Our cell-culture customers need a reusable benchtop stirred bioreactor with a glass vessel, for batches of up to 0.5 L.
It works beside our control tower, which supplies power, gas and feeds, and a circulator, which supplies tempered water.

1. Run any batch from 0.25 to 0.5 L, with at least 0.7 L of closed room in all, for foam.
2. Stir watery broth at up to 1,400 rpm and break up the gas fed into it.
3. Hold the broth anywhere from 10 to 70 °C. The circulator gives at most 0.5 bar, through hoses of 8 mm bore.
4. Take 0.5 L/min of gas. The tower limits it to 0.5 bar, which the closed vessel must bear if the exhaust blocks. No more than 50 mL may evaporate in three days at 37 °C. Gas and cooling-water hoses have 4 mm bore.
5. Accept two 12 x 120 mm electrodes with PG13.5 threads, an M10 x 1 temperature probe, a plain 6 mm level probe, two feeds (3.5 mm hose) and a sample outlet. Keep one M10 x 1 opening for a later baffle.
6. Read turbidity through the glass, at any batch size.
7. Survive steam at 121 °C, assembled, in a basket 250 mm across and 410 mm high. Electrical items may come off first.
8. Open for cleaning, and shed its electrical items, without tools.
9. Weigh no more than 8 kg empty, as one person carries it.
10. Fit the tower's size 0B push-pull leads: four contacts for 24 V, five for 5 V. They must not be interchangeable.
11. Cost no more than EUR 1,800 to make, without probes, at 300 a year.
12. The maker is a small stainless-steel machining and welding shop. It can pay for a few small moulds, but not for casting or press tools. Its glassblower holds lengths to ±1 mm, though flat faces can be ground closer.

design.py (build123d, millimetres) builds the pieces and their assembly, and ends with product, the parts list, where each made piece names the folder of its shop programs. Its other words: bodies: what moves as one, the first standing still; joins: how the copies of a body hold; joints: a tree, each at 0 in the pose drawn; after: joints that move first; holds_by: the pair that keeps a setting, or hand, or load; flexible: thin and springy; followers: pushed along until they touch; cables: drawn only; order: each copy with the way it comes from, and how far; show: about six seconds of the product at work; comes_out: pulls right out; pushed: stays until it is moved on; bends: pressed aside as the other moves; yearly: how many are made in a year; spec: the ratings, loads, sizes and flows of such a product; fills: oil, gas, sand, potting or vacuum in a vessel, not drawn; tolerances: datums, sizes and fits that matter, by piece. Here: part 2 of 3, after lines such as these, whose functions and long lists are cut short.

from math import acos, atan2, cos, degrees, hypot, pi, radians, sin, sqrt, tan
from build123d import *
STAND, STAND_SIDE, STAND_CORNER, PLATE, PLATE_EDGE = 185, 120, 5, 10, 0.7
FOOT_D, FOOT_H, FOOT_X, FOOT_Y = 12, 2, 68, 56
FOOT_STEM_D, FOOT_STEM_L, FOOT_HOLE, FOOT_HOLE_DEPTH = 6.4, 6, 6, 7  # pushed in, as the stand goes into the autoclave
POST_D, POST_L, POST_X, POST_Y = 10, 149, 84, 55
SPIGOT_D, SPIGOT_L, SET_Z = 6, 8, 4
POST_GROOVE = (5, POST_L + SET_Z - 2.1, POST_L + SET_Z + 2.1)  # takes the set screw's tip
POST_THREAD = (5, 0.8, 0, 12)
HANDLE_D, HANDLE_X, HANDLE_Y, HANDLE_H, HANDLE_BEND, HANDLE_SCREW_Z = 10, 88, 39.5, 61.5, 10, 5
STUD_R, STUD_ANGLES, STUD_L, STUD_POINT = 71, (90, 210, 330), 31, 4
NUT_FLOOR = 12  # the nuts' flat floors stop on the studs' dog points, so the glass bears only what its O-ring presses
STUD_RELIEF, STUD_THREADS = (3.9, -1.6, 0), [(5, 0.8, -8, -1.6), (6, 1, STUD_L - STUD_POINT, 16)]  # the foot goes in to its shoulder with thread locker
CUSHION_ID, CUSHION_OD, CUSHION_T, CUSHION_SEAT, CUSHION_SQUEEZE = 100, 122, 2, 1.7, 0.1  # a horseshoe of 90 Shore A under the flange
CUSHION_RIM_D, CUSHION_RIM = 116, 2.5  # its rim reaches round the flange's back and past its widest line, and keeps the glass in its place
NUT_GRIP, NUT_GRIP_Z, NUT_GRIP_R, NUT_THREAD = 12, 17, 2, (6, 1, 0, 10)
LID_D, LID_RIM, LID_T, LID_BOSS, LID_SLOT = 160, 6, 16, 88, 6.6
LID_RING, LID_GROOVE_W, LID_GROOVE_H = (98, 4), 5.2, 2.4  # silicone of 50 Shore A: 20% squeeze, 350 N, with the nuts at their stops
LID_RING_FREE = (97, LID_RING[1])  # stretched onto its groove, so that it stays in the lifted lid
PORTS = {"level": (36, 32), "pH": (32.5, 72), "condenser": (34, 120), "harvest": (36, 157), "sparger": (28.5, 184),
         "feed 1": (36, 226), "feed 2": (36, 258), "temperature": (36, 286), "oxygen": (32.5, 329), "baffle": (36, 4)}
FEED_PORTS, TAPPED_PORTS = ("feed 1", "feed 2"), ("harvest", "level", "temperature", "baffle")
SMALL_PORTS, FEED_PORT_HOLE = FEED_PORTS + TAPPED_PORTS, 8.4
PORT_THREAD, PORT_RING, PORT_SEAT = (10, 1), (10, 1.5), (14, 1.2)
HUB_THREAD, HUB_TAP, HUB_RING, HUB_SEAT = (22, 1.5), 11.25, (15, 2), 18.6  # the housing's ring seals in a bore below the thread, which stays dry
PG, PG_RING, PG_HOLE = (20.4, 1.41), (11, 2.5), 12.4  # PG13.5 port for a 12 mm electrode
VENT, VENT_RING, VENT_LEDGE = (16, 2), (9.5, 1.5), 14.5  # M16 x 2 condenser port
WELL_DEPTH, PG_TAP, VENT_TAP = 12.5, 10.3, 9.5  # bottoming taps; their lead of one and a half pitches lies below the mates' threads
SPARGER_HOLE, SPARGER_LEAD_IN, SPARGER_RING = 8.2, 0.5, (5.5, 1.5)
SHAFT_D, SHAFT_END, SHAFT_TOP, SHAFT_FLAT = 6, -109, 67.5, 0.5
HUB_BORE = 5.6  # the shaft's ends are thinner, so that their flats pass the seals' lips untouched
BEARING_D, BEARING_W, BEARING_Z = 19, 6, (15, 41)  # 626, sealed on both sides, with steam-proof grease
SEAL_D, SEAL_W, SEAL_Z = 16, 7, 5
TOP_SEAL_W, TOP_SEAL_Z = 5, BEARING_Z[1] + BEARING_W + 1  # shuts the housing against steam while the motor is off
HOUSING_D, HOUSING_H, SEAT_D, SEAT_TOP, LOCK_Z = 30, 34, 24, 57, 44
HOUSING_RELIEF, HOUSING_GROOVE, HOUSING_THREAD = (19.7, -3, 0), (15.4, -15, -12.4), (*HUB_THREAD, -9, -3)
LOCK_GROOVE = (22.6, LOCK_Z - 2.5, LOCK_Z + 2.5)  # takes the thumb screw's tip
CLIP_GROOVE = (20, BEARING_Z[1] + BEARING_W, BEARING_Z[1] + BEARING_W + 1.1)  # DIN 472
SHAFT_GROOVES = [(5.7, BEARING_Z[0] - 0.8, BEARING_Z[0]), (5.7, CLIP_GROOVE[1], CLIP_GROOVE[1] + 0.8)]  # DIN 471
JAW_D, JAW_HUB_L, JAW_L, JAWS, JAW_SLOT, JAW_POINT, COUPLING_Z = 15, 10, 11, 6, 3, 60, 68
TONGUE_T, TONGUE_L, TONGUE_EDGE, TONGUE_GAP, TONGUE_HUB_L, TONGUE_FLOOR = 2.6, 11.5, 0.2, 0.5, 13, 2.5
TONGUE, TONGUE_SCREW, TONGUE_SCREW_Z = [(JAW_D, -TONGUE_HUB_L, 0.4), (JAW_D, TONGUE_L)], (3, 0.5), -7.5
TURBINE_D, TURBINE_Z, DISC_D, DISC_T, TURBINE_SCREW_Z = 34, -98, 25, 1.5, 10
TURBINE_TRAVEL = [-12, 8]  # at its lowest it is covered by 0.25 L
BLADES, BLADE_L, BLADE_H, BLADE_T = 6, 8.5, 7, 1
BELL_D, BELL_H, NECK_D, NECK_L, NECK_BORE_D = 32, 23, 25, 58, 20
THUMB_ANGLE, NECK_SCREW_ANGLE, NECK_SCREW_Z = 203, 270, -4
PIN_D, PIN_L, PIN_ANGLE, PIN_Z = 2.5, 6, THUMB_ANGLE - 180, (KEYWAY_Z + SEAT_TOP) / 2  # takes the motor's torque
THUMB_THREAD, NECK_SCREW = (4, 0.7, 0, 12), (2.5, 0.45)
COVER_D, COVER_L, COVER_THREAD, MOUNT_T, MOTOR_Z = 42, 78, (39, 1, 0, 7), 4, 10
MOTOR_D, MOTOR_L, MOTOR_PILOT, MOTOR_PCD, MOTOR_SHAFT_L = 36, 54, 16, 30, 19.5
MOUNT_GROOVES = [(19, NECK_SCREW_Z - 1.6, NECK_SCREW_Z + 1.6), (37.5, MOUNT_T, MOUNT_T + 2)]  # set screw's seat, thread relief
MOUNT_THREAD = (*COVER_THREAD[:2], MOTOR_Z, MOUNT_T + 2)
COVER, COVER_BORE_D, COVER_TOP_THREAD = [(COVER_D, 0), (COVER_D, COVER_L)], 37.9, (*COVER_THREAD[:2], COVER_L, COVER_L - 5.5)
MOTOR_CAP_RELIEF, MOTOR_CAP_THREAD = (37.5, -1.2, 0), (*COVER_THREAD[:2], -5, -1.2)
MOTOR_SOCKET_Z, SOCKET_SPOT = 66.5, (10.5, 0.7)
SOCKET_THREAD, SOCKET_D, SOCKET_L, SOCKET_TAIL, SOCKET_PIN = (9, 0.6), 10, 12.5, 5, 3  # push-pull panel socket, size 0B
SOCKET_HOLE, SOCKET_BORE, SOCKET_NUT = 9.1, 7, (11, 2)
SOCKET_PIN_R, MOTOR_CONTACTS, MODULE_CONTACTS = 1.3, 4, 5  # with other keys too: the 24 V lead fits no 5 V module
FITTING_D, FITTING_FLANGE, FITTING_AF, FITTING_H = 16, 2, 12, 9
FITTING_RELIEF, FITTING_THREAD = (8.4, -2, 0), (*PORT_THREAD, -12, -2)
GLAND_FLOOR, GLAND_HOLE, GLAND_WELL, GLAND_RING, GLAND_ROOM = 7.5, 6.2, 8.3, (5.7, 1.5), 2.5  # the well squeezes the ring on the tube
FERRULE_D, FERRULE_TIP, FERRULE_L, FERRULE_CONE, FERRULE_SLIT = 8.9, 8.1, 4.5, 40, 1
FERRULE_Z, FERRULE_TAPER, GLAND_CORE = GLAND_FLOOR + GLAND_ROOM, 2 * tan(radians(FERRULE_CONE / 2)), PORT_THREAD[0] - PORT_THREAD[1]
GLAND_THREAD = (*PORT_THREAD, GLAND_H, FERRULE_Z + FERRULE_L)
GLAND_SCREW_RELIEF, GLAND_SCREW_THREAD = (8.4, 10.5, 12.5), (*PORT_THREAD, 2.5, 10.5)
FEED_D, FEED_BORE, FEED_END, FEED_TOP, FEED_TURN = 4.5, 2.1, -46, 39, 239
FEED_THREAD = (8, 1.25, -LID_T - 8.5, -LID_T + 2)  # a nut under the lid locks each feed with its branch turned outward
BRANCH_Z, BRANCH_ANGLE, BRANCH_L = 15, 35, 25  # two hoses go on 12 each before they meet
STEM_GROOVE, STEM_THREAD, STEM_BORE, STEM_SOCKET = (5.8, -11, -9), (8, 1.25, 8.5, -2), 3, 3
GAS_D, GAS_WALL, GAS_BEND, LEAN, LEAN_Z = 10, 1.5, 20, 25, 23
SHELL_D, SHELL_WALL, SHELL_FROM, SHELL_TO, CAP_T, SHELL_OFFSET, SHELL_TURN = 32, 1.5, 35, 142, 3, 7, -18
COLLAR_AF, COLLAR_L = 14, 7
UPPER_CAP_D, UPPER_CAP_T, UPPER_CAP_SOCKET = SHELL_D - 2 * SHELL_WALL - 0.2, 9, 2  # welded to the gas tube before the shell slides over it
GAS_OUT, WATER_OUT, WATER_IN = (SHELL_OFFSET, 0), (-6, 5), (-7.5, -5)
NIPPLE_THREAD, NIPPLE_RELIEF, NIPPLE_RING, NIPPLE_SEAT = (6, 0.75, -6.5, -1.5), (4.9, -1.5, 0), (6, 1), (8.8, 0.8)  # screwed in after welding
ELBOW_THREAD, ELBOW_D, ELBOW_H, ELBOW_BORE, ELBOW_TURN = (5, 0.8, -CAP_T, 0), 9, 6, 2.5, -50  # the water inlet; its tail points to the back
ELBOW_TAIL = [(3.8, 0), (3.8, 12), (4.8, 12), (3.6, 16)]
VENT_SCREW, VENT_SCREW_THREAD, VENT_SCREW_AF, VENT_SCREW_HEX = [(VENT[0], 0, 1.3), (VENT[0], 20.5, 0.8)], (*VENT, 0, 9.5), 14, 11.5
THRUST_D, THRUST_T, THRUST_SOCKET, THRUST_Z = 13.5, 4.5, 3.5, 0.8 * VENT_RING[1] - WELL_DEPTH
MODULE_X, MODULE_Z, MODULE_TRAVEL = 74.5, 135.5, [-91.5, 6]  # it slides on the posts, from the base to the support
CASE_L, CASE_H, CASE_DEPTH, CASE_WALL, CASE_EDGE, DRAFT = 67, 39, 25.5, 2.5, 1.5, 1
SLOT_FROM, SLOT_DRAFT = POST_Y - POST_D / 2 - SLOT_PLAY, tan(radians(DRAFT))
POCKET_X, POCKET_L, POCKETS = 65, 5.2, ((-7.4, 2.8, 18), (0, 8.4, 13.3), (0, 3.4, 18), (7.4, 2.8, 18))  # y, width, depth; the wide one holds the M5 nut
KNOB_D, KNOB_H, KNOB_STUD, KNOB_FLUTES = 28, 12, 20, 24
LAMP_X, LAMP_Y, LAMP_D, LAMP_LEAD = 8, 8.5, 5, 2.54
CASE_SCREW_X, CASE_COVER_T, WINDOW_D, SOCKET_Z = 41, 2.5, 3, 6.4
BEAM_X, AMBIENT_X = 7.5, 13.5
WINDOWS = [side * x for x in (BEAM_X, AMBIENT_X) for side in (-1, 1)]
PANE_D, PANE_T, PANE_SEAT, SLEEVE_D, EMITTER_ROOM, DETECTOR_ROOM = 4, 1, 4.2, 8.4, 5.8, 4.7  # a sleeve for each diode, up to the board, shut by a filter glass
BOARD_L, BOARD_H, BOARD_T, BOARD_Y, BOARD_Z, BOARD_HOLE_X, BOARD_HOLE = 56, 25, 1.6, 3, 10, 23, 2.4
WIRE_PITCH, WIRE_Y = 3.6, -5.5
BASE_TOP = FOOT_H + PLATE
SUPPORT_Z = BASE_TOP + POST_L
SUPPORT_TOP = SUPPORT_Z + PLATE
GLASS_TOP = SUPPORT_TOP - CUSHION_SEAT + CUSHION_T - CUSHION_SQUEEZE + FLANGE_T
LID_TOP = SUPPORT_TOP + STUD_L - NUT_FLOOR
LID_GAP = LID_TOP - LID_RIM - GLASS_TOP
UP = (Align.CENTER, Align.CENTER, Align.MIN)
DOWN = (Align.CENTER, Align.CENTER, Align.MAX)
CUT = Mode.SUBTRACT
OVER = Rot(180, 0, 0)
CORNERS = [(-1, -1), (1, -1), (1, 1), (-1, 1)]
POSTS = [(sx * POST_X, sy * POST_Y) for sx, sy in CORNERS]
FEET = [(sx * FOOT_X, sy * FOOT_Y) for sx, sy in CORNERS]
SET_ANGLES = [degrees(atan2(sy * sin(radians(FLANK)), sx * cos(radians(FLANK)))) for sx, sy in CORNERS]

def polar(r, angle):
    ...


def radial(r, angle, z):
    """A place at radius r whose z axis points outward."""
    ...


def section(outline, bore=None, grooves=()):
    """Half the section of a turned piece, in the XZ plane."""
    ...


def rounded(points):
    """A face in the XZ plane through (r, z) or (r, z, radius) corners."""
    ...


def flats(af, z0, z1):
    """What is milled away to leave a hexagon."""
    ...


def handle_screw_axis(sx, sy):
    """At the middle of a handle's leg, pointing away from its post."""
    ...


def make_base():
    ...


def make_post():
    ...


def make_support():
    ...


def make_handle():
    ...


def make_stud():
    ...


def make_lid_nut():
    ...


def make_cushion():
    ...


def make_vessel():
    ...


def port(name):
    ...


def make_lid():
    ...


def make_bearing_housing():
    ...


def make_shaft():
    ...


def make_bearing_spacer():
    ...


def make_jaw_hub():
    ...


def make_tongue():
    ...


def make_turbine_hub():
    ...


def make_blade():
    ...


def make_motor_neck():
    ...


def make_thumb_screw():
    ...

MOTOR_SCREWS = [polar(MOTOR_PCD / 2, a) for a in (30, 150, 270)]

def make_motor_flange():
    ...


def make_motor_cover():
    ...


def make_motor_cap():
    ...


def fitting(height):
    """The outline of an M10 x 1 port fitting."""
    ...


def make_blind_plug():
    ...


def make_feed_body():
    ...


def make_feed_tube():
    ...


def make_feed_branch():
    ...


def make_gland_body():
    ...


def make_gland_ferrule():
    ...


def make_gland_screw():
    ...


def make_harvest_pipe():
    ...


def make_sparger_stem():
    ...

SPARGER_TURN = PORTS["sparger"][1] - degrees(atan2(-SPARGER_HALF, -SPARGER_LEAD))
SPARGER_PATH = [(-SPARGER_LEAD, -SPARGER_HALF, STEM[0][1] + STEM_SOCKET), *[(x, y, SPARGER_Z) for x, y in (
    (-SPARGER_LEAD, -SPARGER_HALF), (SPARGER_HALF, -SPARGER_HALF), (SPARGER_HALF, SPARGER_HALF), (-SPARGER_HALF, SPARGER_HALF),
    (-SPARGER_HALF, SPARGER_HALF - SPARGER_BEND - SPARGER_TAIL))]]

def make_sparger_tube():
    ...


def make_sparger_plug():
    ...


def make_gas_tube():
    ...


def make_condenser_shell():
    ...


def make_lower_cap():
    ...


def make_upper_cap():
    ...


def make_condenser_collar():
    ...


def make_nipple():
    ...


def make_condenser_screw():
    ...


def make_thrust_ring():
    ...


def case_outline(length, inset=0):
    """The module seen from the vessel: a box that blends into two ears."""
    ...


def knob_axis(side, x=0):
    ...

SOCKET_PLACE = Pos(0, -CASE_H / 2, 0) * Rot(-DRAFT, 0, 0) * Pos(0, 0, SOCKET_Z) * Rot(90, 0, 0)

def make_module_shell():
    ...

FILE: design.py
def make_module_cover():
    with BuildPart() as cover:
        extrude(case_outline(2 * SLOT_FROM - 0.4), CASE_COVER_T, dir=(0, 0, -1), taper=DRAFT)
        for side in (-1, 1):
            with Locations((side * BOARD_HOLE_X, BOARD_Y, 0)):  # boss for the board
                Cone(2.5, 2.4, BOARD_Z, align=UP)
            with Locations((side * BOARD_HOLE_X, BOARD_Y, BOARD_Z)):
                Cone(1.6 / 2, 1.8 / 2, BOARD_Z - 1, align=DOWN, mode=CUT)
            with Locations(Location((side * CASE_SCREW_X, 0, -CASE_COVER_T), (180, 0, 0))):
                CounterSinkHole(2.9 / 2, 5.6 / 2, counter_sink_angle=90)
            with BuildSketch(Location((side * (BEAM_X + AMBIENT_X) / 2, 0, 0))):
                SlotCenterToCenter(AMBIENT_X - BEAM_X, SLEEVE_D)
            extrude(amount=BOARD_Z, taper=0.6)
        with BuildSketch():
            with Locations((WINDOWS[0], 0)):
                Circle(EMITTER_ROOM / 2)
            with Locations(*[(x, 0) for x in WINDOWS[1:]]):
                RectangleRounded(DETECTOR_ROOM, DETECTOR_ROOM, 0.3)
        extrude(amount=BOARD_Z, taper=-0.6, mode=CUT)
        with Locations(*[(x, 0, 0) for x in WINDOWS]):
            CounterBoreHole(WINDOW_D / 2, PANE_SEAT / 2, PANE_T)
    return cover.part


def make_module_board():
    with BuildPart() as board:
        with BuildSketch():
            Rectangle(BOARD_L, BOARD_H)
            with Locations((-BOARD_HOLE_X, 0), (BOARD_HOLE_X, 0)):
                Circle(BOARD_HOLE / 2, mode=CUT)
            with Locations(*[(side * LAMP_X, LAMP_Y - BOARD_Y) for side in (-1, 1)]):
                with GridLocations(LAMP_LEAD, 0, 2, 1):
                    Circle(0.45, mode=CUT)
        extrude(amount=BOARD_T)
    return board.part


# Bought parts
def ring(bore, cord):
    return Torus((bore + cord) / 2, cord / 2)


def plain(outline, bore=None, hexagon=None):
    """A round bought part; hexagon is (across flats, from, to)."""
    with BuildPart() as part:
        revolve(section(outline, bore), Axis.Z)
        if hexagon:
            add(flats(*hexagon), mode=CUT)
    return part.part


def screw(d, length, head, key):
    """head is the outline above the shank; key is the hexagon socket."""
    with BuildPart() as part:
        revolve(section([(d, -length, 0.12 * d), *head]), Axis.Z)
        with BuildSketch(Plane.XY.offset(head[-1][1])):
            RegularPolygon(key / 2, 6, major_radius=False)
        extrude(amount=-0.45 * d, mode=CUT)
    return part.part


def countersunk(d, length):
    return screw(d, length, [(d, -0.62 * d), (2.24 * d, 0)], 0.6 * d)


def set_screw(d, length):
    return screw(d, length, [(d, 0)], d / 2)


def nut(d, af, height):
    return plain([(1.16 * af, 0, 0.08 * af), (1.16 * af, height, 0.08 * af)], [(d, 0), (d, height)], (af, 0, height))


def circlip(groove, width, lug, hole, gap, thickness):
    """Width and lug are measured from the groove's floor: outward on a shaft, inward (negative) in a bore."""
    r, across = groove / 2, gap / 2 + hole
    with BuildSketch() as lugs:
        Circle(r + max(lug, 0))
        Circle(r + min(lug, 0), mode=CUT)
        with Locations((0, -0.45 * r)):
            Rectangle(2 * (across + hole), groove, align=(Align.CENTER, Align.MAX), mode=Mode.INTERSECT)
    with BuildPart() as clip:
        with BuildSketch():
            Circle(r + max(width, 0))
            Circle(r + min(width, 0), mode=CUT)
            add(lugs.sketch)
            Rectangle(gap, BEARING_D, align=(Align.CENTER, Align.MAX), mode=CUT)
            with Locations(*[(side * across, -sqrt((r + 0.53 * lug) ** 2 - across**2)) for side in (-1, 1)]):
                Circle(hole / 2, mode=CUT)
        extrude(amount=thickness)
    return clip.part


def make_shaft_seal():
    """Two lips in a steel case, open toward +z."""
    r, big = SHAFT_D / 2, SEAL_D / 2
    lips = [(r + x, z + dz) for z in (4.2, 1) for x, dz in ((1.5, 0.8), (1.2, 0.8), (0.5, 2.6), (-0.02, 2.6), (-0.02, 1.8), (1, 0), (1.5, 0))]
    with BuildPart() as seal:
        revolve(rounded([(big, 0), (big, SEAL_W), (big - 1, SEAL_W), (big - 1, 5), *lips, (r + 1.5, 0)]), Axis.Z)
    return seal.part


def make_top_seal():
    """Open toward +z."""
    r, big = SHAFT_D / 2, BEARING_D / 2
    with BuildPart() as seal:
        revolve(rounded([(big, 0), (big, TOP_SEAL_W), (big - 1.5, TOP_SEAL_W), (big - 1.5, 1.5), (r + 2, 1.5), (r + 2.3, 4.4), (r + 1.2, 4.4),
                         (r - 0.15, 3.3), (r + 1, 1.5), (r + 1, 0)]), Axis.Z)
    return seal.part


ELBOW_TAIL_AT = radial(0, 0, ELBOW_H / 2)


def make_water_elbow():
    d, _, tip, _ = ELBOW_THREAD
    with BuildPart() as elbow:
        revolve(section([(d, tip, 0.5), (d, 0), (ELBOW_D, 0), (ELBOW_D, ELBOW_H, 0.5)]), Axis.Z)
        add(ELBOW_TAIL_AT * Solid.revolve(section(ELBOW_TAIL).face(), 360, Axis.Z))
        with Locations((0, 0, ELBOW_H - 1.7)):
            Cylinder(ELBOW_BORE / 2 + 0.2, 2 * ELBOW_H, align=DOWN, mode=CUT)
        with Locations(ELBOW_TAIL_AT):
            Cylinder(ELBOW_BORE / 2, ELBOW_TAIL[-1][1], align=UP, mode=CUT)
        with Locations((0, 0, ELBOW_H)):
            Box(1, ELBOW_D, 0.8, align=DOWN, mode=CUT)
    return elbow.part


def make_motor():
    with BuildPart() as motor:
        revolve(section([(MOTOR_PILOT - 0.05, -2), (MOTOR_PILOT - 0.05, 0), (MOTOR_D, 0), (MOTOR_D, MOTOR_L, 1)]), Axis.Z)
        with Locations((0, 0, -2)):
            Cylinder(SHAFT_D / 2 + 0.03, MOTOR_L - 4, align=UP, mode=CUT)
        with Locations(*MOTOR_SCREWS):
            Cylinder(1.5, 7, align=UP, mode=CUT)
    return motor.part


def make_motor_shaft():
    with BuildPart() as shaft:
        revolve(section([(SHAFT_D, -MOTOR_SHAFT_L, 0.4), (SHAFT_D, MOTOR_L - 6.1)]), Axis.Z)
        with Locations((SHAFT_D / 2, 0, -MOTOR_SHAFT_L)):
            Box(2 * SHAFT_FLAT, SHAFT_D, 12, align=UP, mode=CUT)
    return shaft.part


def socket_pins(contacts):
    return sorted(polar(SOCKET_PIN_R, 90 + (k + 0.5) * 360 / contacts) for k in range(contacts))


def make_socket(contacts):
    with BuildPart() as socket:
        revolve(section([(SOCKET_THREAD[0], -SOCKET_TAIL), (SOCKET_THREAD[0], 0), (SOCKET_D, 0), (SOCKET_D, SOCKET_L, 0.5)]), Axis.Z)
        with Locations((0, 0, SOCKET_L)):
            Hole(SOCKET_BORE / 2, 9)
        with Locations(*[(x, y, -SOCKET_TAIL - SOCKET_PIN) for x, y in socket_pins(contacts)]):
            Cylinder(0.4, SOCKET_PIN + SOCKET_TAIL + SOCKET_L - 6, align=UP)
    return socket.part


def make_knob():
    """The tip of its M5 stud is at z = 0."""
    with BuildPart() as knob:
        revolve(section([(5, 0, 0.5), (5, KNOB_STUD), (KNOB_D, KNOB_STUD, 1.5), (KNOB_D, KNOB_STUD + KNOB_H, 1.5)]), Axis.Z)
        with PolarLocations(KNOB_D / 2 + 0.6, KNOB_FLUTES):
            Cylinder(1.3, KNOB_STUD + KNOB_H, align=UP, mode=CUT)
    return knob.part


LAMP_SEAT = CASE_DEPTH - 8 - BOARD_Z - BOARD_T


def make_lamp():
    with BuildPart() as lamp:
        revolve(rounded([(0, LAMP_SEAT), (2.9, LAMP_SEAT), (2.9, LAMP_SEAT + 1), (LAMP_D / 2, LAMP_SEAT + 1),
                         (LAMP_D / 2, LAMP_SEAT + 8.6, 2.4), (0, LAMP_SEAT + 8.6)]), Axis.Z)
        with GridLocations(LAMP_LEAD, 0, 2, 1):
            with Locations((0, 0, LAMP_SEAT)):
                Cylinder(0.35, LAMP_SEAT + BOARD_T + 1, align=DOWN)
    return lamp.part


PROBE_SEAT = -WELL_DEPTH + 0.8 * PG_RING[1]
PROBE_WASHER = PROBE_SEAT + 4  # the thread begins above the thrust washer
PROBE_NOSE = [(18, PROBE_SEAT), (18, PROBE_WASHER), (PG[0], PROBE_WASHER), (PG[0], 8)]
PROBE_END = PROBE_SEAT - 120  # 12 x 120 electrodes


def make_probe_plug():
    with BuildPart() as plug:
        revolve(section([(13, 28, 0.5), (13, 43), (15, 43, 0.5), (15, 63), (18, 63, 0.5), (18, 81, 1)],
                        grooves=[(14.2, z, z + 0.8) for z in range(46, 61, 3)]), Axis.Z)
        with Locations((0, 0, 81)):
            Hole(5.5, 12)
        with Locations((0, 0, 28)):
            Cylinder(4, 8, align=UP, mode=CUT)
        with Locations((0, 0, 45)):
            with PolarLocations(7.5, 12):
                Box(0.8, 0.8, 16, align=UP, mode=CUT)
    return plug.part


def make_temperature_probe():
    with BuildPart() as probe:
        revolve(section([(4, -120, 1), (4, FITTING_THREAD[2]), *fitting(FITTING_H), (10, FITTING_H), (10, 13), (FITTING_D, 13, 1),
                         (FITTING_D, 27, 1), (11, 27), (11, 28), (8, 28), (8, 36)], grooves=[FITTING_RELIEF]), Axis.Z)
        add(flats(FITTING_AF, FITTING_FLANGE, FITTING_H), mode=CUT)
        add(flats(14, 13, 27), mode=CUT)
    return probe.part


# Places
LID_AT = Pos(0, 0, LID_TOP)
AT = {name: Pos(*port(name), LID_TOP) for name in PORTS}
FEEDS = [AT[name] * Rot(0, 0, FEED_TURN) for name in FEED_PORTS]
GLANDS = [AT["harvest"], AT["level"]]
GLAND_SCREW_Z = FERRULE_Z + FERRULE_L
SPARGER_AT = LID_AT * Rot(0, 0, SPARGER_TURN)
VENT_AT = AT["condenser"] * Rot(0, 0, PORTS["condenser"][1])
GAS_AXIS = VENT_AT * Pos(0, 0, LEAN_Z) * Rot(0, LEAN, 0)
SHELL_AXIS = GAS_AXIS * Rot(0, 0, SHELL_TURN) * Pos(-SHELL_OFFSET, 0, 0)
NIPPLES = [SHELL_AXIS * Pos(*p, SHELL_TO) * Rot(0, 0, 30) for p in (GAS_OUT, WATER_OUT)]
ELBOW_AT = SHELL_AXIS * Pos(*WATER_IN, SHELL_FROM - CAP_T) * Rot(0, 0, ELBOW_TURN) * OVER
TURBINE_AT = LID_AT * Pos(0, 0, TURBINE_Z)
JAW_HUB_AT = LID_AT * Pos(0, 0, COUPLING_Z)
TONGUE_AT = JAW_HUB_AT * Pos(0, 0, TONGUE_GAP + TONGUE_L) * OVER
PIN_AT = LID_AT * radial(BELL_D / 2 - PIN_L - 0.1, PIN_ANGLE, PIN_Z)
NECK_AT = LID_AT * Pos(0, 0, HOUSING_H)
MOUNT_AT = NECK_AT * Pos(0, 0, NECK_L)
MOTOR_AT = MOUNT_AT * Pos(0, 0, MOTOR_Z)
MOTOR_SOCKET_AT = MOUNT_AT * radial(COVER_D / 2 - SOCKET_SPOT[1], 90, MOUNT_T + MOTOR_SOCKET_Z)
THUMB_AT = LID_AT * radial(LOCK_GROOVE[0] / 2, THUMB_ANGLE, LOCK_Z)
NUTS = [Pos(*polar(STUD_R, a), LID_TOP) for a in STUD_ANGLES]
POST_SCREWS = [Pos(*p) * radial(POST_GROOVE[0] / 2 + 5, a, SUPPORT_Z + SET_Z) for p, a in zip(POSTS, SET_ANGLES)]
HANDLE_SCREWS = [Pos(0, 0, SUPPORT_Z) * handle_screw_axis(*corner) * Pos(0, 0, HANDLE_D / 2) for corner in CORNERS]
MODULES = [Rot(0, 0, a) * Pos(MODULE_X, 0, MODULE_Z) * Rot(0, 0, 90) * Rot(90, 0, 0) for a in (180, 0)]
KNOBS = [m * knob_axis(side, POST_Y + POST_D / 2) for m in MODULES for side in (-1, 1)]
BOARD_FACE = BOARD_Z + BOARD_T

if __name__ == "__main__":
    foot = plain([(10, -FOOT_H), (FOOT_D, 0), (FOOT_STEM_D, 0), (FOOT_STEM_D, FOOT_STEM_L, 0.8)])
    post, handle, stud, lid_nut, blade = make_post(), make_handle(), make_stud(), make_lid_nut(), make_blade()
    feed_body, feed_tube, feed_branch, nipple = make_feed_body(), make_feed_tube(), make_feed_branch(), make_nipple()
    gland_body, gland_screw, socket, knob, lamp = make_gland_body(), make_gland_screw(), make_socket(MODULE_CONTACTS), make_knob(), make_lamp()
    shell, cover, board, pane = make_module_shell(), make_module_cover(), make_module_board(), plain([(PANE_D, 0), (PANE_D, PANE_T)])
    base_screw, motor_screw, case_screw, grub = countersunk(5, 20), countersunk(3, 16), countersunk(2.5, 8), set_screw(4, 5)
    handle_screw = screw(4, 16, [(4, 0), (7.6, 0), (7.6, 0.4), (6.4, 1.3), (3.4, 2.2)], 2.5)
    board_screw = screw(2.2, 9.5, [(2.2, 0), (4.2, 0), (4.2, 1.8, 0.6)], 1.3)
    inner_ring = plain([(10.2, 0), (10.2, BEARING_W)], [(SHAFT_D, 0), (SHAFT_D, BEARING_W)])
    outer_ring = plain([(BEARING_D, 0), (BEARING_D, BEARING_W)], [(15.5, 0), (15.5, 0.3), (10.3, 0.3), (10.3, BEARING_W - 0.3), (15.5, BEARING_W - 0.3), (15.5, BEARING_W)])
    shaft_clip, knob_nut, socket_nut = circlip(SHAFT_GROOVES[0][0], 1.3, 2.7, 1.2, 1.5, 0.7), nut(5, 8, 4.7), nut(SOCKET_THREAD[0], *SOCKET_NUT)
    stem_nut, gland_ferrule = nut(8, 13, 6.8), make_gland_ferrule()
    insert = plain([(3.5, -4), (3.5, 0)], [(2.5, -4), (2.5, 0)])
    port_ring, probe_ring, gland_ring, nipple_ring = ring(*PORT_RING), ring(*PG_RING), ring(*GLAND_RING), ring(*NIPPLE_RING)
    ph_probe = plain([(12, PROBE_END, 3), (12, 22), (15, 22), (15, 44, 1)])
    ph_nut = plain([*PROBE_NOSE, (22, 8), (22, 22, 1)], [(12, PROBE_SEAT), (12, 22)], (19, 8, 22))
    oxygen_probe = plain([(12, PROBE_END - 7, 2.5), (12, PROBE_SEAT), *PROBE_NOSE, (22, 8), (22, 20), (17, 20), (17, 28), (22, 28, 1), (22, 55, 1), (14, 55), (14, 65, 1)], hexagon=(19, 8, 20))
    level_probe = plain([(6, -130, 1), (6, 37), (9, 37), (9, 57, 0.5)])
    assembly = Compound(children=[
        Pos(0, 0, FOOT_H) * make_base(),  # Base-1
        *[Pos(*p, FOOT_H) * foot for p in FEET],  # Foot
        *[Pos(*p, BASE_TOP) * post for p in POSTS],  # Post
        *[Pos(*p, FOOT_H) * OVER * base_screw for p in POSTS],  # Base screw
        Pos(0, 0, SUPPORT_Z) * make_support(),  # Support-1
        *[place * grub for place in POST_SCREWS],  # Set screw
        *[Rot(0, 0, a) * Pos(HANDLE_X, 0, SUPPORT_Z) * handle for a in (180, 0)],  # Handle
        *[place * handle_screw for place in HANDLE_SCREWS],  # Handle screw
        *[Rot(0, 0, a) * Pos(STUD_R, 0, SUPPORT_TOP) * stud for a in STUD_ANGLES],  # Stud
        Pos(0, 0, SUPPORT_TOP - CUSHION_SEAT) * make_cushion(),  # Cushion-1
        Pos(0, 0, GLASS_TOP) * make_vessel(),  # Vessel-1
        LID_AT * make_lid(),  # Lid-1
        Pos(0, 0, GLASS_TOP + (LID_GAP + LID_GROOVE_H) / 2) * ring(*LID_RING),  # Lid O-ring-1
        *[place * lid_nut for place in NUTS],  # Lid nut
        LID_AT * make_bearing_housing(),  # Bearing housing-1
        LID_AT * Pos(0, 0, sum(HOUSING_GROOVE[1:]) / 2) * ring(*HUB_RING),  # Housing O-ring-1
        LID_AT * Pos(0, 0, SEAL_Z + SEAL_W) * OVER * make_shaft_seal(),  # Shaft seal-1
        LID_AT * make_shaft(),  # Shaft-1
        *[LID_AT * Pos(0, 0, z) * inner_ring for z in BEARING_Z],  # Bearing inner ring
        *[LID_AT * Pos(0, 0, z) * outer_ring for z in BEARING_Z],  # Bearing outer ring
        LID_AT * Pos(0, 0, BEARING_Z[0] + BEARING_W) * make_bearing_spacer(),  # Bearing spacer-1
        *[LID_AT * Pos(0, 0, z + 0.05) * shaft_clip for _, z, _ in SHAFT_GROOVES],  # Shaft circlip
        LID_AT * Pos(0, 0, CLIP_GROOVE[1]) * circlip(CLIP_GROOVE[0], -2.2, -4.1, 2, 5, 1),  # Bore circlip-1
        LID_AT * Pos(0, 0, TOP_SEAL_Z + TOP_SEAL_W) * OVER * make_top_seal(),  # Top seal-1
        JAW_HUB_AT * make_jaw_hub(),  # Jaw hub-1
        JAW_HUB_AT * radial(HUB_BORE / 2 - SHAFT_FLAT + 5, 0, -JAW_HUB_L / 2) * grub,  # Set screw-5
        TONGUE_AT * make_tongue(),  # Tongue-1
        TONGUE_AT * radial(SHAFT_D / 2 - SHAFT_FLAT + 5, 0, TONGUE_SCREW_Z) * set_screw(TONGUE_SCREW[0], 5),  # Tongue screw-1
        TURBINE_AT * make_turbine_hub(),  # Turbine hub-1
        *[TURBINE_AT * Rot(0, 0, 30 + k * 360 / BLADES) * Rot(90, 0, 0) * Pos(0, 0, -BLADE_T / 2) * blade for k in range(BLADES)],  # Blade
        TURBINE_AT * radial(HUB_BORE / 2 - SHAFT_FLAT + 5, 0, TURBINE_SCREW_Z) * grub,  # Set screw-6
        NECK_AT * make_motor_neck(),  # Motor neck-1
        PIN_AT * plain([(PIN_D, 0, 0.25), (PIN_D, PIN_L, 0.25)]),  # Motor pin-1
        THUMB_AT * make_thumb_screw(),  # Thumb screw-1
        MOUNT_AT * make_motor_flange(),  # Motor flange-1
        MOUNT_AT * radial(MOUNT_GROOVES[0][0] / 2 + 3, NECK_SCREW_ANGLE, NECK_SCREW_Z) * set_screw(NECK_SCREW[0], 3),  # Neck screw-1
        MOTOR_AT * make_motor(),  # Motor-1
        MOTOR_AT * make_motor_shaft(),  # Motor shaft-1
        *[MOUNT_AT * Pos(*p, 0.04) * OVER * motor_screw for p in MOTOR_SCREWS],  # Motor screw
        MOUNT_AT * Pos(0, 0, MOUNT_T) * make_motor_cover(),  # Motor cover-1
        MOUNT_AT * Pos(0, 0, MOUNT_T + COVER_L) * make_motor_cap(),  # Motor cap-1
        MOTOR_SOCKET_AT * make_socket(MOTOR_CONTACTS),  # Motor socket-1
        *[AT[name] * Pos(0, 0, -PORT_SEAT[1] / 2) * port_ring for name in SMALL_PORTS],  # Port O-ring
        *[place * feed_body for place in FEEDS],  # Feed body
        *[place * feed_tube for place in FEEDS],  # Feed tube
        *[place * Pos(0, 0, BRANCH_Z) * Rot(0, BRANCH_ANGLE, 0) * feed_branch for place in FEEDS],  # Feed branch
        *[place * Pos(0, 0, -LID_T) * OVER * stem_nut for place in FEEDS],  # Feed nut
        AT["baffle"] * make_blind_plug(),  # Blind plug-1
        *[place * gland_body for place in GLANDS],  # Gland body
        *[place * Pos(0, 0, GLAND_FLOOR + GLAND_RING[1] / 2) * gland_ring for place in GLANDS],  # Gland O-ring
        *[place * Pos(0, 0, FERRULE_Z) * gland_ferrule for place in GLANDS],  # Gland ferrule
        *[place * Pos(0, 0, GLAND_SCREW_Z) * gland_screw for place in GLANDS],  # Gland screw
        AT["harvest"] * make_harvest_pipe(),  # Harvest pipe-1
        AT["level"] * level_probe,  # Level probe-1
        AT["temperature"] * make_temperature_probe(),  # Temperature probe-1
        AT["temperature"] * make_probe_plug(),  # Temperature plug-1
        *[AT[name] * Pos(0, 0, (PROBE_SEAT - WELL_DEPTH) / 2) * probe_ring for name in ("pH", "oxygen")],  # Probe O-ring
        AT["pH"] * ph_probe,  # pH probe-1
        AT["pH"] * ph_nut,  # pH probe nut-1
        AT["oxygen"] * oxygen_probe,  # Oxygen probe-1
        AT["sparger"] * make_sparger_stem(),  # Sparger stem-1
        AT["sparger"] * Pos(0, 0, sum(STEM_GROOVE[1:]) / 2) * ring(*SPARGER_RING),  # Sparger O-ring-1
        AT["sparger"] * stem_nut,  # Sparger nut-1
        SPARGER_AT * make_sparger_tube(),  # Sparger tube-1
        SPARGER_AT * Pos(*SPARGER_PATH[-1]) * Rot(90, 0, 0) * make_sparger_plug(),  # Sparger plug-1
        VENT_AT * make_gas_tube(),  # Gas tube-1
        VENT_AT * Pos(0, 0, (THRUST_Z - WELL_DEPTH) / 2) * ring(*VENT_RING),  # Condenser O-ring-1
        VENT_AT * Pos(0, 0, THRUST_Z) * make_thrust_ring(),  # Thrust ring-1
        VENT_AT * Pos(0, 0, THRUST_Z + THRUST_T) * make_condenser_screw(),  # Condenser screw-1
        GAS_AXIS * Pos(0, 0, SHELL_FROM - CAP_T - COLLAR_L) * Rot(0, 0, 30) * make_condenser_collar(),  # Condenser collar-1
        SHELL_AXIS * Pos(0, 0, SHELL_FROM - CAP_T) * make_lower_cap(),  # Lower cap-1
        ELBOW_AT * make_water_elbow(),  # Water elbow-1
        SHELL_AXIS * make_condenser_shell(),  # Condenser shell-1
        SHELL_AXIS * Pos(0, 0, SHELL_TO) * make_upper_cap(),  # Upper cap-1
        *[place * Pos(0, 0, -NIPPLE_SEAT[1] / 2) * nipple_ring for place in NIPPLES],  # Nipple O-ring
        *[place * nipple for place in NIPPLES],  # Nipple
        *[m * shell for m in MODULES],  # Module shell
        *[m * cover for m in MODULES],  # Module cover
        *[m * Pos(x, 0, -PANE_T) * pane for m in MODULES for x in WINDOWS],  # Pane
        *[m * Pos(0, BOARD_Y, BOARD_Z) * board for m in MODULES],  # Module board
        *[m * Pos(side * BOARD_HOLE_X, BOARD_Y, BOARD_FACE) * board_screw for m in MODULES for side in (-1, 1)],  # Board screw
        *[m * Pos(-LAMP_X, LAMP_Y, BOARD_FACE) * lamp for m in MODULES],  # Yellow lamp
        *[m * Pos(LAMP_X, LAMP_Y, BOARD_FACE) * lamp for m in MODULES],  # Cyan lamp
        *[m * Pos(side * CASE_SCREW_X, 0, 0) * OVER * insert for m in MODULES for side in (-1, 1)],  # Insert
        *[m * Pos(side * CASE_SCREW_X, 0, -CASE_COVER_T) * OVER * case_screw for m in MODULES for side in (-1, 1)],  # Cover screw
        *[m * SOCKET_PLACE * socket for m in MODULES],  # Socket
        *[m * SOCKET_PLACE * Pos(0, 0, -CASE_WALL) * OVER * socket_nut for m in MODULES],  # Socket nut
        MOUNT_AT * radial(sqrt(COVER_BORE_D**2 - SOCKET_NUT[0] ** 2) / 2, 90, MOUNT_T + MOTOR_SOCKET_Z) * OVER * socket_nut,  # Socket nut-3
        *[m * knob_axis(side, POCKET_X + POCKET_L / 2 - 4.8) * knob_nut for m in MODULES for side in (-1, 1)],  # Knob nut
        *[place * knob for place in KNOBS],  # Knob
    ])


def point(place, x=0, y=0, z=0):
    return [round(v, 3) for v in (place * Pos(x, y, z)).position]


def way(place, z=1):
    return [round(z * v, 5) for v in place.z_axis.direction]


def copies(name, *numbers):
    return [f"{name}-{n}" for n in numbers]


def thread(size, male, at=(0, 0)):
    d, pitch, z0, z1 = size
    return {"male": male, "d": d, "pitch": pitch, "from": [*at, z0], "to": [*at, z1]}


def cross_thread(d, pitch, place, length):
    return {"male": False, "d": d, "pitch": pitch, "from": point(place), "to": point(place, z=length)}


def made(name, material, finish, *threads):
    return {name: {"folder": name.lower().replace(" ", "_"), "material": material, "finish": finish, **({"threads": list(threads)} if threads else {})}}


def o_ring(size, material="rubber EPDM"):
    return {"bought": f"ORING {size[0]}x{size[1]}", "material": material}


def unit(name, material, finish, grams, *threads):
    return {"bought": name, "material": material, "finish": finish, "grams": grams, **({"threads": list(threads)} if threads else {})}


def stainless(name, grade="316"):
    return {"bought": name, "material": f"stainless steel {grade}", "finish": "stainless steel"}


def put(names, direction=(0, 0, 1), travel=30):
    return {"put": names if isinstance(names, list) else [names], "from": list(direction), "travel": travel}


def screwed(name, on, moves, place, pitch, turns, **more):
    """Turning it left-handed backs it out along the z axis of its place."""
    return {"name": name, "type": "screw", "on": on, "moves": moves, "at": point(place), "axis": way(place), "pitch": pitch, "range": [0, 360 * turns], **more}


def panes(n):
    return copies("Pane", *range(4 * n - 3, 4 * n + 1))


def module_steps(n):
    m, pair = MODULES[n - 1], (2 * n - 1, 2 * n)
    return [
        {"group": f"glazed cover {n}", "steps": [put(f"Module cover-{n}"), put(panes(n), way(m), 12)]},
        {"group": f"sensor {n}", "steps": [
            put(f"Module board-{n}"), put([f"Yellow lamp-{n}", f"Cyan lamp-{n}"], way(m)), put(f"@glazed cover {n}", way(m, -1)), put(copies("Board screw", *pair), way(m))]},
        {"group": f"module {n}", "steps": [
            put(f"Module shell-{n}"), put(copies("Insert", *pair), way(m, -1), 10), put(copies("Knob nut", *pair), way(m, -1), 20),
            put(f"Socket nut-{n}", way(m, -1), 20), put(f"Socket-{n}", way(m * SOCKET_PLACE), 15), put(f"@sensor {n}", way(m, -1), 35),
            put(copies("Cover screw", *pair), way(m, -1), 12)]},
        put(f"@module {n}", way(m), 25), *[put(f"Knob-{k}", way(KNOBS[k - 1]), 25) for k in pair]]


def act(name, joint, start, end, grip, at, hold, by, curve):
    return {"act": name, "joint": joint, "from": start, "to": end, "grip": grip, "at": at, "hold": hold, "by": by, "curve": curve, "source": "worked"}


def tighten(name, joint, turns, grip, at, hold, by, seat, torque):
    """A screw runs in freely, and its torque rises over the last degrees, from seat."""
    return act(name, joint, 360 * turns, 0, grip, at, hold, by, [[360 * turns, 10], [seat, 10], [seat / 2, 0.35 * torque], [0, torque]])


def held(datum, face, band, *bores):
    """A plane face within plus or minus band of a datum face; each is given by a point on it, as are the bores that are further datums."""
    return {"general": "ISO 2768-mK", "datums": [list(p) for p in (datum, *bores)], "features": [{"at": list(face), "place": band}]}


def flow(medium, bar, start, end, bore):
    return {"of": medium, "bar": bar, "in": start, "out": end, "bore": bore}


def wire(body, start, start_way, end, end_way, colour):
    return {"d": 1, "finish": f"{colour} plastic", "through": [[body, start, start_way], [body, end, end_way]]}


A2, A4, STEEL, BRIGHT = "stainless steel 304", "stainless steel 316L", "stainless steel", "polished stainless steel"
MOTOR = "brushless motor with built-in speed controller 36 x 54, 24 V 30 W, 70 mN m, to 4000 rpm"
PH_PROBE = "pH electrode 12 x 120, PG13.5, autoclavable"
PT1000 = "Pt1000 temperature probe 4 x 120 with M10x1 fitting and plug"
PROBE_THREAD = thread((*PG, PROBE_WASHER, 8), True)
SOCKET = "push-pull panel socket size 0B, protruding shell, {} contacts, key {}, for the supply lead, 30 V 3 A"
SOCKET_BODY = ("brass, nickel plated", "nickel", 5, thread((*SOCKET_THREAD, -SOCKET_TAIL, 0), True))
COLOURS = ("red", "black", "white", "blue", "green")
Z, UNDER = [0, 0, 1], [0, 0, -1]
LID_LIFT, MOTOR_LIFT, PIPE_LIFT, NUT_TURNS, PROBE_TURNS, GLAND_TURNS = 160, 30, 185, 12, 5, 11
NUT_BITE = NUT_FLOOR - STUD_POINT - 1  # turns on the thread; above them the nut only rides on the dog point
BEARS_R = (CUSHION_ID + CUSHION_RIM_D) / 4  # where the flange lies on the cushion
NUTS_OFF = {f"nut {n}": 360 * NUT_TURNS for n in (1, 2, 3)}

product = {
    "name": "Jacketed glass bioreactor vessel, 0.5 L",
    "yearly": 300,
    "pieces": {
        **made("Base", A2, STEEL),
        **made("Post", A2, STEEL, thread(POST_THREAD, False)),
        **made("Support", A2, STEEL, *[thread((*STUD_THREADS[0][:2], PLATE, 0), False, polar(STUD_R, a)) for a in STUD_ANGLES]),
        **made("Handle", A2, BRIGHT),
        **made("Stud", A2, STEEL, *[thread(t, True) for t in STUD_THREADS]),
        **made("Cushion", "rubber EPDM", "black rubber"),
        **made("Vessel", "borosilicate glass 3.3", "clear"),
        **made("Lid", A4, BRIGHT, thread((*HUB_THREAD, 0, -HUB_TAP), False), thread((*VENT, 0, -VENT_TAP), False, port("condenser")),
               *[thread((*PORT_THREAD, -PORT_SEAT[1], -LID_T), False, port(name)) for name in TAPPED_PORTS],
               *[thread((*PG, 0, -PG_TAP), False, port(name)) for name in ("pH", "oxygen")]),
        **made("Lid nut", A4, STEEL, thread(NUT_THREAD, False)),
        **made("Bearing housing", A4, STEEL, thread(HOUSING_THREAD, True)),
        **made("Shaft", A4, BRIGHT),
        **made("Bearing spacer", A2, STEEL),
        **made("Jaw hub", A4, STEEL),
        **made("Tongue", "acetal (POM)", "white plastic"),
        **made("Turbine hub", A4, BRIGHT),
        **made("Blade", A4, BRIGHT),
        **made("Motor neck", A2, STEEL, cross_thread(*THUMB_THREAD[:2], radial(SEAT_D / 2, THUMB_ANGLE, LOCK_Z - HOUSING_H), (BELL_D - SEAT_D) / 2)),
        **made("Thumb screw", "brass C360", "chrome", thread(THUMB_THREAD, True)),
        **made("Motor flange", "aluminium 6061-T6", "aluminium", thread(MOUNT_THREAD, True)),
        **made("Motor cover", "aluminium 6061-T6", "black anodised", thread(COVER_THREAD, False), thread(COVER_TOP_THREAD, False)),
        **made("Motor cap", "aluminium 6061-T6", "black anodised", thread(MOTOR_CAP_THREAD, True)),
        **made("Feed body", A4, STEEL, thread(FEED_THREAD, True)),
        **made("Feed tube", A4, BRIGHT),
        **made("Feed branch", A4, BRIGHT),
        **made("Blind plug", A4, STEEL, thread(FITTING_THREAD, True)),
        **made("Gland body", A4, STEEL, thread(FITTING_THREAD, True), thread(GLAND_THREAD, False)),
        **made("Gland screw", A4, STEEL, thread(GLAND_SCREW_THREAD, True)),
        **made("Harvest pipe", A4, BRIGHT),
        **made("Sparger stem", A4, STEEL, thread(STEM_THREAD, True)),
        **made("Sparger tube", A4, BRIGHT),
        **made("Sparger plug", A4, STEEL),
        **made("Gas tube", A4, BRIGHT),
        **made("Condenser screw", A4, STEEL, thread(VENT_SCREW_THREAD, True)),
        **made("Thrust ring", A4, STEEL),
        **made("Condenser collar", A4, STEEL),
        **made("Lower cap", A4, STEEL, thread((*ELBOW_THREAD[:2], 0, CAP_T), False, WATER_IN)),

        **made("Upper cap", A4, STEEL, *[thread((*NIPPLE_THREAD[:2], -NIPPLE_SEAT[1], UPPER_CAP_SOCKET - UPPER_CAP_T), False, p) for p in (GAS_OUT, WATER_OUT)]),
        **made("Condenser shell", A4, BRIGHT),
        **made("Nipple", A4, STEEL, thread(NIPPLE_THREAD, True)),
        **made("Module shell", "PA6-GF30", "#7f8287 plastic"),
        **made("Module cover", "PA6-GF30", "#7f8287 plastic"),
        **made("Module board", "FR4", "green"),
        **made("Gland ferrule", "PEEK", "#c8b896 plastic"),
        "Foot": unit(f"push-in silicone foot {FOOT_D} x {FOOT_H}, fluted stem {FOOT_STEM_D} x {FOOT_STEM_L} for a {FOOT_HOLE} mm hole, to 200 C", "silicone", "black rubber", 0.4),  # its flutes vent the hole
        "Base screw": stainless("ISO10642 M5x20"),
        "Set screw": stainless("ISO4026 M4x5"),  # cup point; all but the turbine's get thread locker, as the motor's screws do
        "Tongue screw": stainless("ISO4026 M3x5"),
        "Motor pin": stainless(f"ISO2338 {PIN_D}x{PIN_L}"),
        "Neck screw": stainless("ISO4026 M2.5x3"),
        "Handle screw": stainless("ISO7380 M4x16"),
        "Motor screw": stainless("ISO10642 M3x16"),
        "Cover screw": stainless("ISO10642 M2.5x8"),
        "Board screw": {"bought": "TAPPING 2.2x9.5"},
        "Insert": {"bought": "INSERT M2.5x4"},
        "Knob nut": stainless("ISO4032 M5"),
        "Sparger nut": stainless("ISO4032 M8"),
        "Feed nut": stainless("ISO4032 M8"),
        "Lid O-ring": o_ring(LID_RING_FREE, "silicone"),
        "Housing O-ring": o_ring(HUB_RING),
        "Port O-ring": o_ring(PORT_RING),
        "Gland O-ring": o_ring(GLAND_RING),
        "Probe O-ring": o_ring(PG_RING),
        "Sparger O-ring": o_ring(SPARGER_RING),
        "Condenser O-ring": o_ring(VENT_RING),
        "Nipple O-ring": o_ring(NIPPLE_RING),
        "Water elbow": unit("swivelling barb elbow M5 with its gaskets, for 4 mm hose", A4, STEEL, 4, thread(ELBOW_THREAD, True)),
        "Bearing inner ring": stainless("BEARING 626", "440C"),
        "Bearing outer ring": stainless("BEARING 626", "440C"),
        "Shaft seal": unit("twin-lip rotary shaft seal 6 x 16 x 7, food-grade PTFE in a 316L case, runs dry on unhardened shafts, 5 bar", "PTFE", "#d9d2bd plastic", 4),
        "Top seal": unit("rotary shaft seal 6 x 19 x 5, FKM, greased", "rubber FKM", "black rubber", 2.5),
        "Shaft circlip": {**unit("shaft circlip DIN 471 6 x 0.7, groove 5.7 x 0.8", "stainless spring steel 301", STEEL, 0.15), "flexible": True},
        "Bore circlip": {**unit("bore circlip DIN 472 19 x 1, groove 20 x 1.1", "stainless spring steel 301", STEEL, 0.8), "flexible": True},
        "Motor": unit(MOTOR, "steel", "zinc steel", 210, *[thread((3, 0.5, 0, 7), False, p) for p in MOTOR_SCREWS]),
        "Motor shaft": unit(MOTOR, "steel", "steel", 15),
        "Motor socket": unit(SOCKET.format(MOTOR_CONTACTS, "A"), *SOCKET_BODY),
        "Socket": unit(SOCKET.format(MODULE_CONTACTS, "G"), *SOCKET_BODY),  # takes an elbow plug, which clears the base at the 0.25 L level
        "Pane": unit(f"infrared long-pass filter glass {PANE_D} x {PANE_T}, 780 nm", "glass", "black plastic", 0.03),
        "Socket nut": unit("panel nut M9x0.6", "brass, nickel plated", "nickel", 0.6, thread((*SOCKET_THREAD, 0, SOCKET_NUT[1]), False)),
        "Knob": unit("fluted knob 28 with stainless stud M5x20", "PA6", "black plastic", 10, thread((5, 0.8, 0, KNOB_STUD), True)),
        "Yellow lamp": unit("LED lamp 5 mm yellow, 2 V 20 mA, long leads", "epoxy", "#f2f060 plastic", 0.3),
        "Cyan lamp": unit("LED lamp 5 mm cyan, 3.2 V 20 mA, long leads", "epoxy", "#50e6f0 plastic", 0.3),
        "pH probe": unit(PH_PROBE, "glass", "#d5d8d8 plastic", 45),
        "pH probe nut": unit(PH_PROBE, "PEEK", "#9a3a1c plastic", 9, PROBE_THREAD),
        "Oxygen probe": unit("dissolved oxygen probe 12 x 120, PG13.5, autoclavable", A4, STEEL, 160, PROBE_THREAD),
        "Level probe": unit("conductive level probe 6 x 170, insulated stem", A4, STEEL, 35),
        "Temperature probe": unit(PT1000, A4, STEEL, 45, thread(FITTING_THREAD, True)),
        "Temperature plug": unit(PT1000, "PSU", "#dfe3e3 plastic", 15),
    },
    "bodies": {
        "frame": ["Base-1"],
        "glass": ["Vessel-1"],
        "lid": ["Lid-1", "Lid O-ring-1", "Bearing housing-1", "Housing O-ring-1", "Shaft seal-1", "Top seal-1", "Bearing spacer-1", "Bore circlip-1", "Blind plug-1",
                *copies("Port O-ring", *range(1, 7)), "Temperature probe-1", "Temperature plug-1",
                *[f"{name}-{n}" for name in ("Bearing outer ring", "Feed body", "Feed tube", "Feed branch", "Feed nut", "Gland body", "Gland O-ring", "Gland ferrule",
                                            "Probe O-ring", "Nipple", "Nipple O-ring") for n in (1, 2)],
                *[f"Sparger {name}-1" for name in ("stem", "O-ring", "nut", "tube", "plug")], *[f"Condenser {name}-1" for name in ("O-ring", "screw", "collar", "shell")],
                "Gas tube-1", "Thrust ring-1", "Lower cap-1", "Upper cap-1", "Water elbow-1"],
        "stirrer": ["Shaft-1", *copies("Bearing inner ring", 1, 2), *copies("Shaft circlip", 1, 2), "Jaw hub-1", "Set screw-5"],
        "turbine": ["Turbine hub-1", *copies("Blade", *range(1, BLADES + 1)), "Set screw-6"],
        "motor": ["Motor neck-1", "Motor pin-1", "Motor flange-1", "Neck screw-1", "Motor-1", *copies("Motor screw", 1, 2, 3), "Motor cover-1", "Motor cap-1",
                  "Motor socket-1", "Socket nut-3"],
        "rotor": ["Motor shaft-1", "Tongue-1", "Tongue screw-1"],
        "thumb screw": ["Thumb screw-1"],
        "pH probe": ["pH probe-1", "pH probe nut-1"],
        "oxygen probe": ["Oxygen probe-1"],
        "harvest pipe": ["Harvest pipe-1"],
        "level probe": ["Level probe-1"],
        **{f"gland {n}": [f"Gland screw-{n}"] for n in (1, 2)},
        **{f"nut {n}": [f"Lid nut-{n}"] for n in (1, 2, 3)},
        **{f"module {n}": [*[f"{name}-{n}" for name in ("Module shell", "Module cover", "Module board", "Yellow lamp", "Cyan lamp", "Socket", "Socket nut")], *panes(n),
                           *[f"{name}-{k}" for name in ("Board screw", "Insert", "Cover screw", "Knob nut") for k in (2 * n - 1, 2 * n)]] for n in (1, 2)},
        **{f"knob {n}": [f"Knob-{n}"] for n in (1, 2, 3, 4)},
    },
    "joins": [
        *[[f"Foot-{n}", "Base-1", "press"] for n in (1, 2, 3, 4)],
        ["Cushion-1", "Support-1", "glue"],
        *[[name, "Bearing housing-1", "press"] for name in ("Shaft seal-1", "Top seal-1")],  # oversize as sold, drawn at the bore's size
        *[[f"Bearing inner ring-{n}", "Shaft-1", "press"] for n in (1, 2)],  # seats ground to k5, drawn at their nominal size
        *[[f"Shaft circlip-{n}", "Shaft-1", "snap"] for n in (1, 2)],
        ["Bore circlip-1", "Bearing housing-1", "snap"],
        ["Motor pin-1", "Motor neck-1", "press"],
        # TIG welds
        *[[f"Blade-{n}", "Turbine hub-1", "weld"] for n in range(1, BLADES + 1)],
        *[[f"Feed {name}-{n}", f"Feed tube-{n}", "weld"] for name in ("body", "branch") for n in (1, 2)],
        *[[f"Sparger {name}-1", "Sparger tube-1", "weld"] for name in ("stem", "plug")],
        *[[name, "Gas tube-1", "weld"] for name in ("Thrust ring-1", "Condenser collar-1", "Lower cap-1", "Upper cap-1")],
        *[[name, "Condenser shell-1", "weld"] for name in ("Lower cap-1", "Upper cap-1")],
        # In the modules
        *[[pane, f"Module cover-{n}", "glue"] for n in (1, 2) for pane in panes(n)],
        *[[f"Insert-{k}", f"Module shell-{(k + 1) // 2}", "press"] for k in (1, 2, 3, 4)],  # knurled and melted in
        *[[f"{colour} lamp-{n}", f"Module board-{n}", "solder"] for colour in ("Yellow", "Cyan") for n in (1, 2)],
    ],
    "joints": [
        *[screwed(f"nut {n}", "frame", f"nut {n}", NUTS[n - 1], 1, NUT_TURNS, comes_out=True) for n in (1, 2, 3)],
        {"name": "lid", "type": "slide", "on": "frame", "moves": "lid", "at": point(LID_AT), "axis": Z, "range": [0, LID_LIFT], "comes_out": True, "after": NUTS_OFF, "holds_by": "hand"},
        {"name": "glass", "type": "slide", "on": "frame", "moves": "glass", "at": [0, 0, GLASS_TOP], "axis": [0, -1, 0], "range": [0, 160], "comes_out": True,
         "after": {**NUTS_OFF, "lid": LID_LIFT}},
        {"name": "stir", "type": "hinge", "on": "lid", "moves": "stirrer", "at": point(LID_AT), "axis": Z},
        {"name": "turbine", "type": "slide", "on": "stirrer", "moves": "turbine", "at": point(TURBINE_AT), "axis": Z, "range": TURBINE_TRAVEL,
         "holds_by": ["Set screw-6", "Shaft-1"]},
        {"name": "motor", "type": "slide", "on": "lid", "moves": "motor", "at": point(NECK_AT), "axis": Z, "range": [0, MOTOR_LIFT], "comes_out": True,
         "after": {"thumb screw": 720}, "holds_by": "hand"},
        {"name": "rotor", "type": "hinge", "on": "motor", "moves": "rotor", "at": point(MOTOR_AT), "axis": Z},
        screwed("thumb screw", "motor", "thumb screw", THUMB_AT, THUMB_THREAD[1], 7, comes_out=True),
        *[screwed(f"{name} probe", "lid", f"{name} probe", AT[name], PG[1], PROBE_TURNS, comes_out=True) for name in ("pH", "oxygen")],
        *[{"name": name.lower(), "type": "slide", "on": "lid", "moves": name.lower(), "at": point(GLANDS[n - 1]), "axis": Z, "range": [-drop, PIPE_LIFT], "comes_out": True,
           "holds_by": [f"Gland ferrule-{n}", f"{name}-1"]}  # its gland screw is slackened first
          for n, name, drop in ((1, "Harvest pipe", 3.5), (2, "Level probe", 1))],
        screwed("gland 1", "lid", "gland 1", GLANDS[0], PORT_THREAD[1], GLAND_TURNS, comes_out=True),
        screwed("gland 2", "lid", "gland 2", GLANDS[1], PORT_THREAD[1], GLAND_TURNS, comes_out=True, after={"level probe": 30}),
        *[{"name": f"module {n}", "type": "slide", "on": "frame", "moves": f"module {n}", "at": point(MODULES[n - 1]), "axis": Z, "range": MODULE_TRAVEL,
           "after": {f"knob {2 * n - 1}": 180, f"knob {2 * n}": 180}, "holds_by": [f"Knob-{2 * n}", f"Post-{2 * n - 1}"]} for n in (1, 2)],
        *[screwed(f"knob {k}", f"module {(k + 1) // 2}", f"knob {k}", KNOBS[k - 1], 0.8, 10, comes_out=True) for k in (1, 2, 3, 4)],
    ],
    "followers": [{"joint": "stir", "between": ["Jaw hub-1", "Tongue-1"], "pushed": True}],
    "bends": [["Cushion-1", "Vessel-1"]],
    "cables": [
        *[wire("motor", point(MOTOR_AT, 3 * k - 4.5, 0, MOTOR_L), Z, point(MOTOR_SOCKET_AT, *pin, -SOCKET_TAIL - SOCKET_PIN), way(MOTOR_SOCKET_AT), COLOURS[k])
          for k, pin in enumerate(socket_pins(MOTOR_CONTACTS))],
        *[wire(f"module {n}", point(m * SOCKET_PLACE, *pin, -SOCKET_TAIL - SOCKET_PIN), Z, point(m, (k - 2) * WIRE_PITCH, WIRE_Y, BOARD_Z), way(m), COLOURS[k])
          for n, m in enumerate(MODULES, 1) for k, pin in enumerate(socket_pins(MODULE_CONTACTS))],
    ],
    "order": [
        put("Base-1"), put(copies("Foot", 1, 2, 3, 4), UNDER, 10), put(copies("Post", 1, 2, 3, 4)), put(copies("Base screw", 1, 2, 3, 4), UNDER),
        put("Support-1"), *[put(f"Set screw-{n}", way(place), 10) for n, place in enumerate(POST_SCREWS, 1)],
        put(copies("Stud", 1, 2, 3)), put(copies("Handle", 1, 2)), *[put(f"Handle screw-{n}", way(place), 20) for n, place in enumerate(HANDLE_SCREWS, 1)],
        put("Cushion-1"), {"put": ["Vessel-1"], "path": [[0, 0, CUSHION_RIM + 1], [0, -180, 0]]},
        {"group": "turbine", "steps": [put("Turbine hub-1"), *[put(f"Blade-{k + 1}", (*polar(1, 30 + k * 360 / BLADES), 0), 10) for k in range(BLADES)]]},
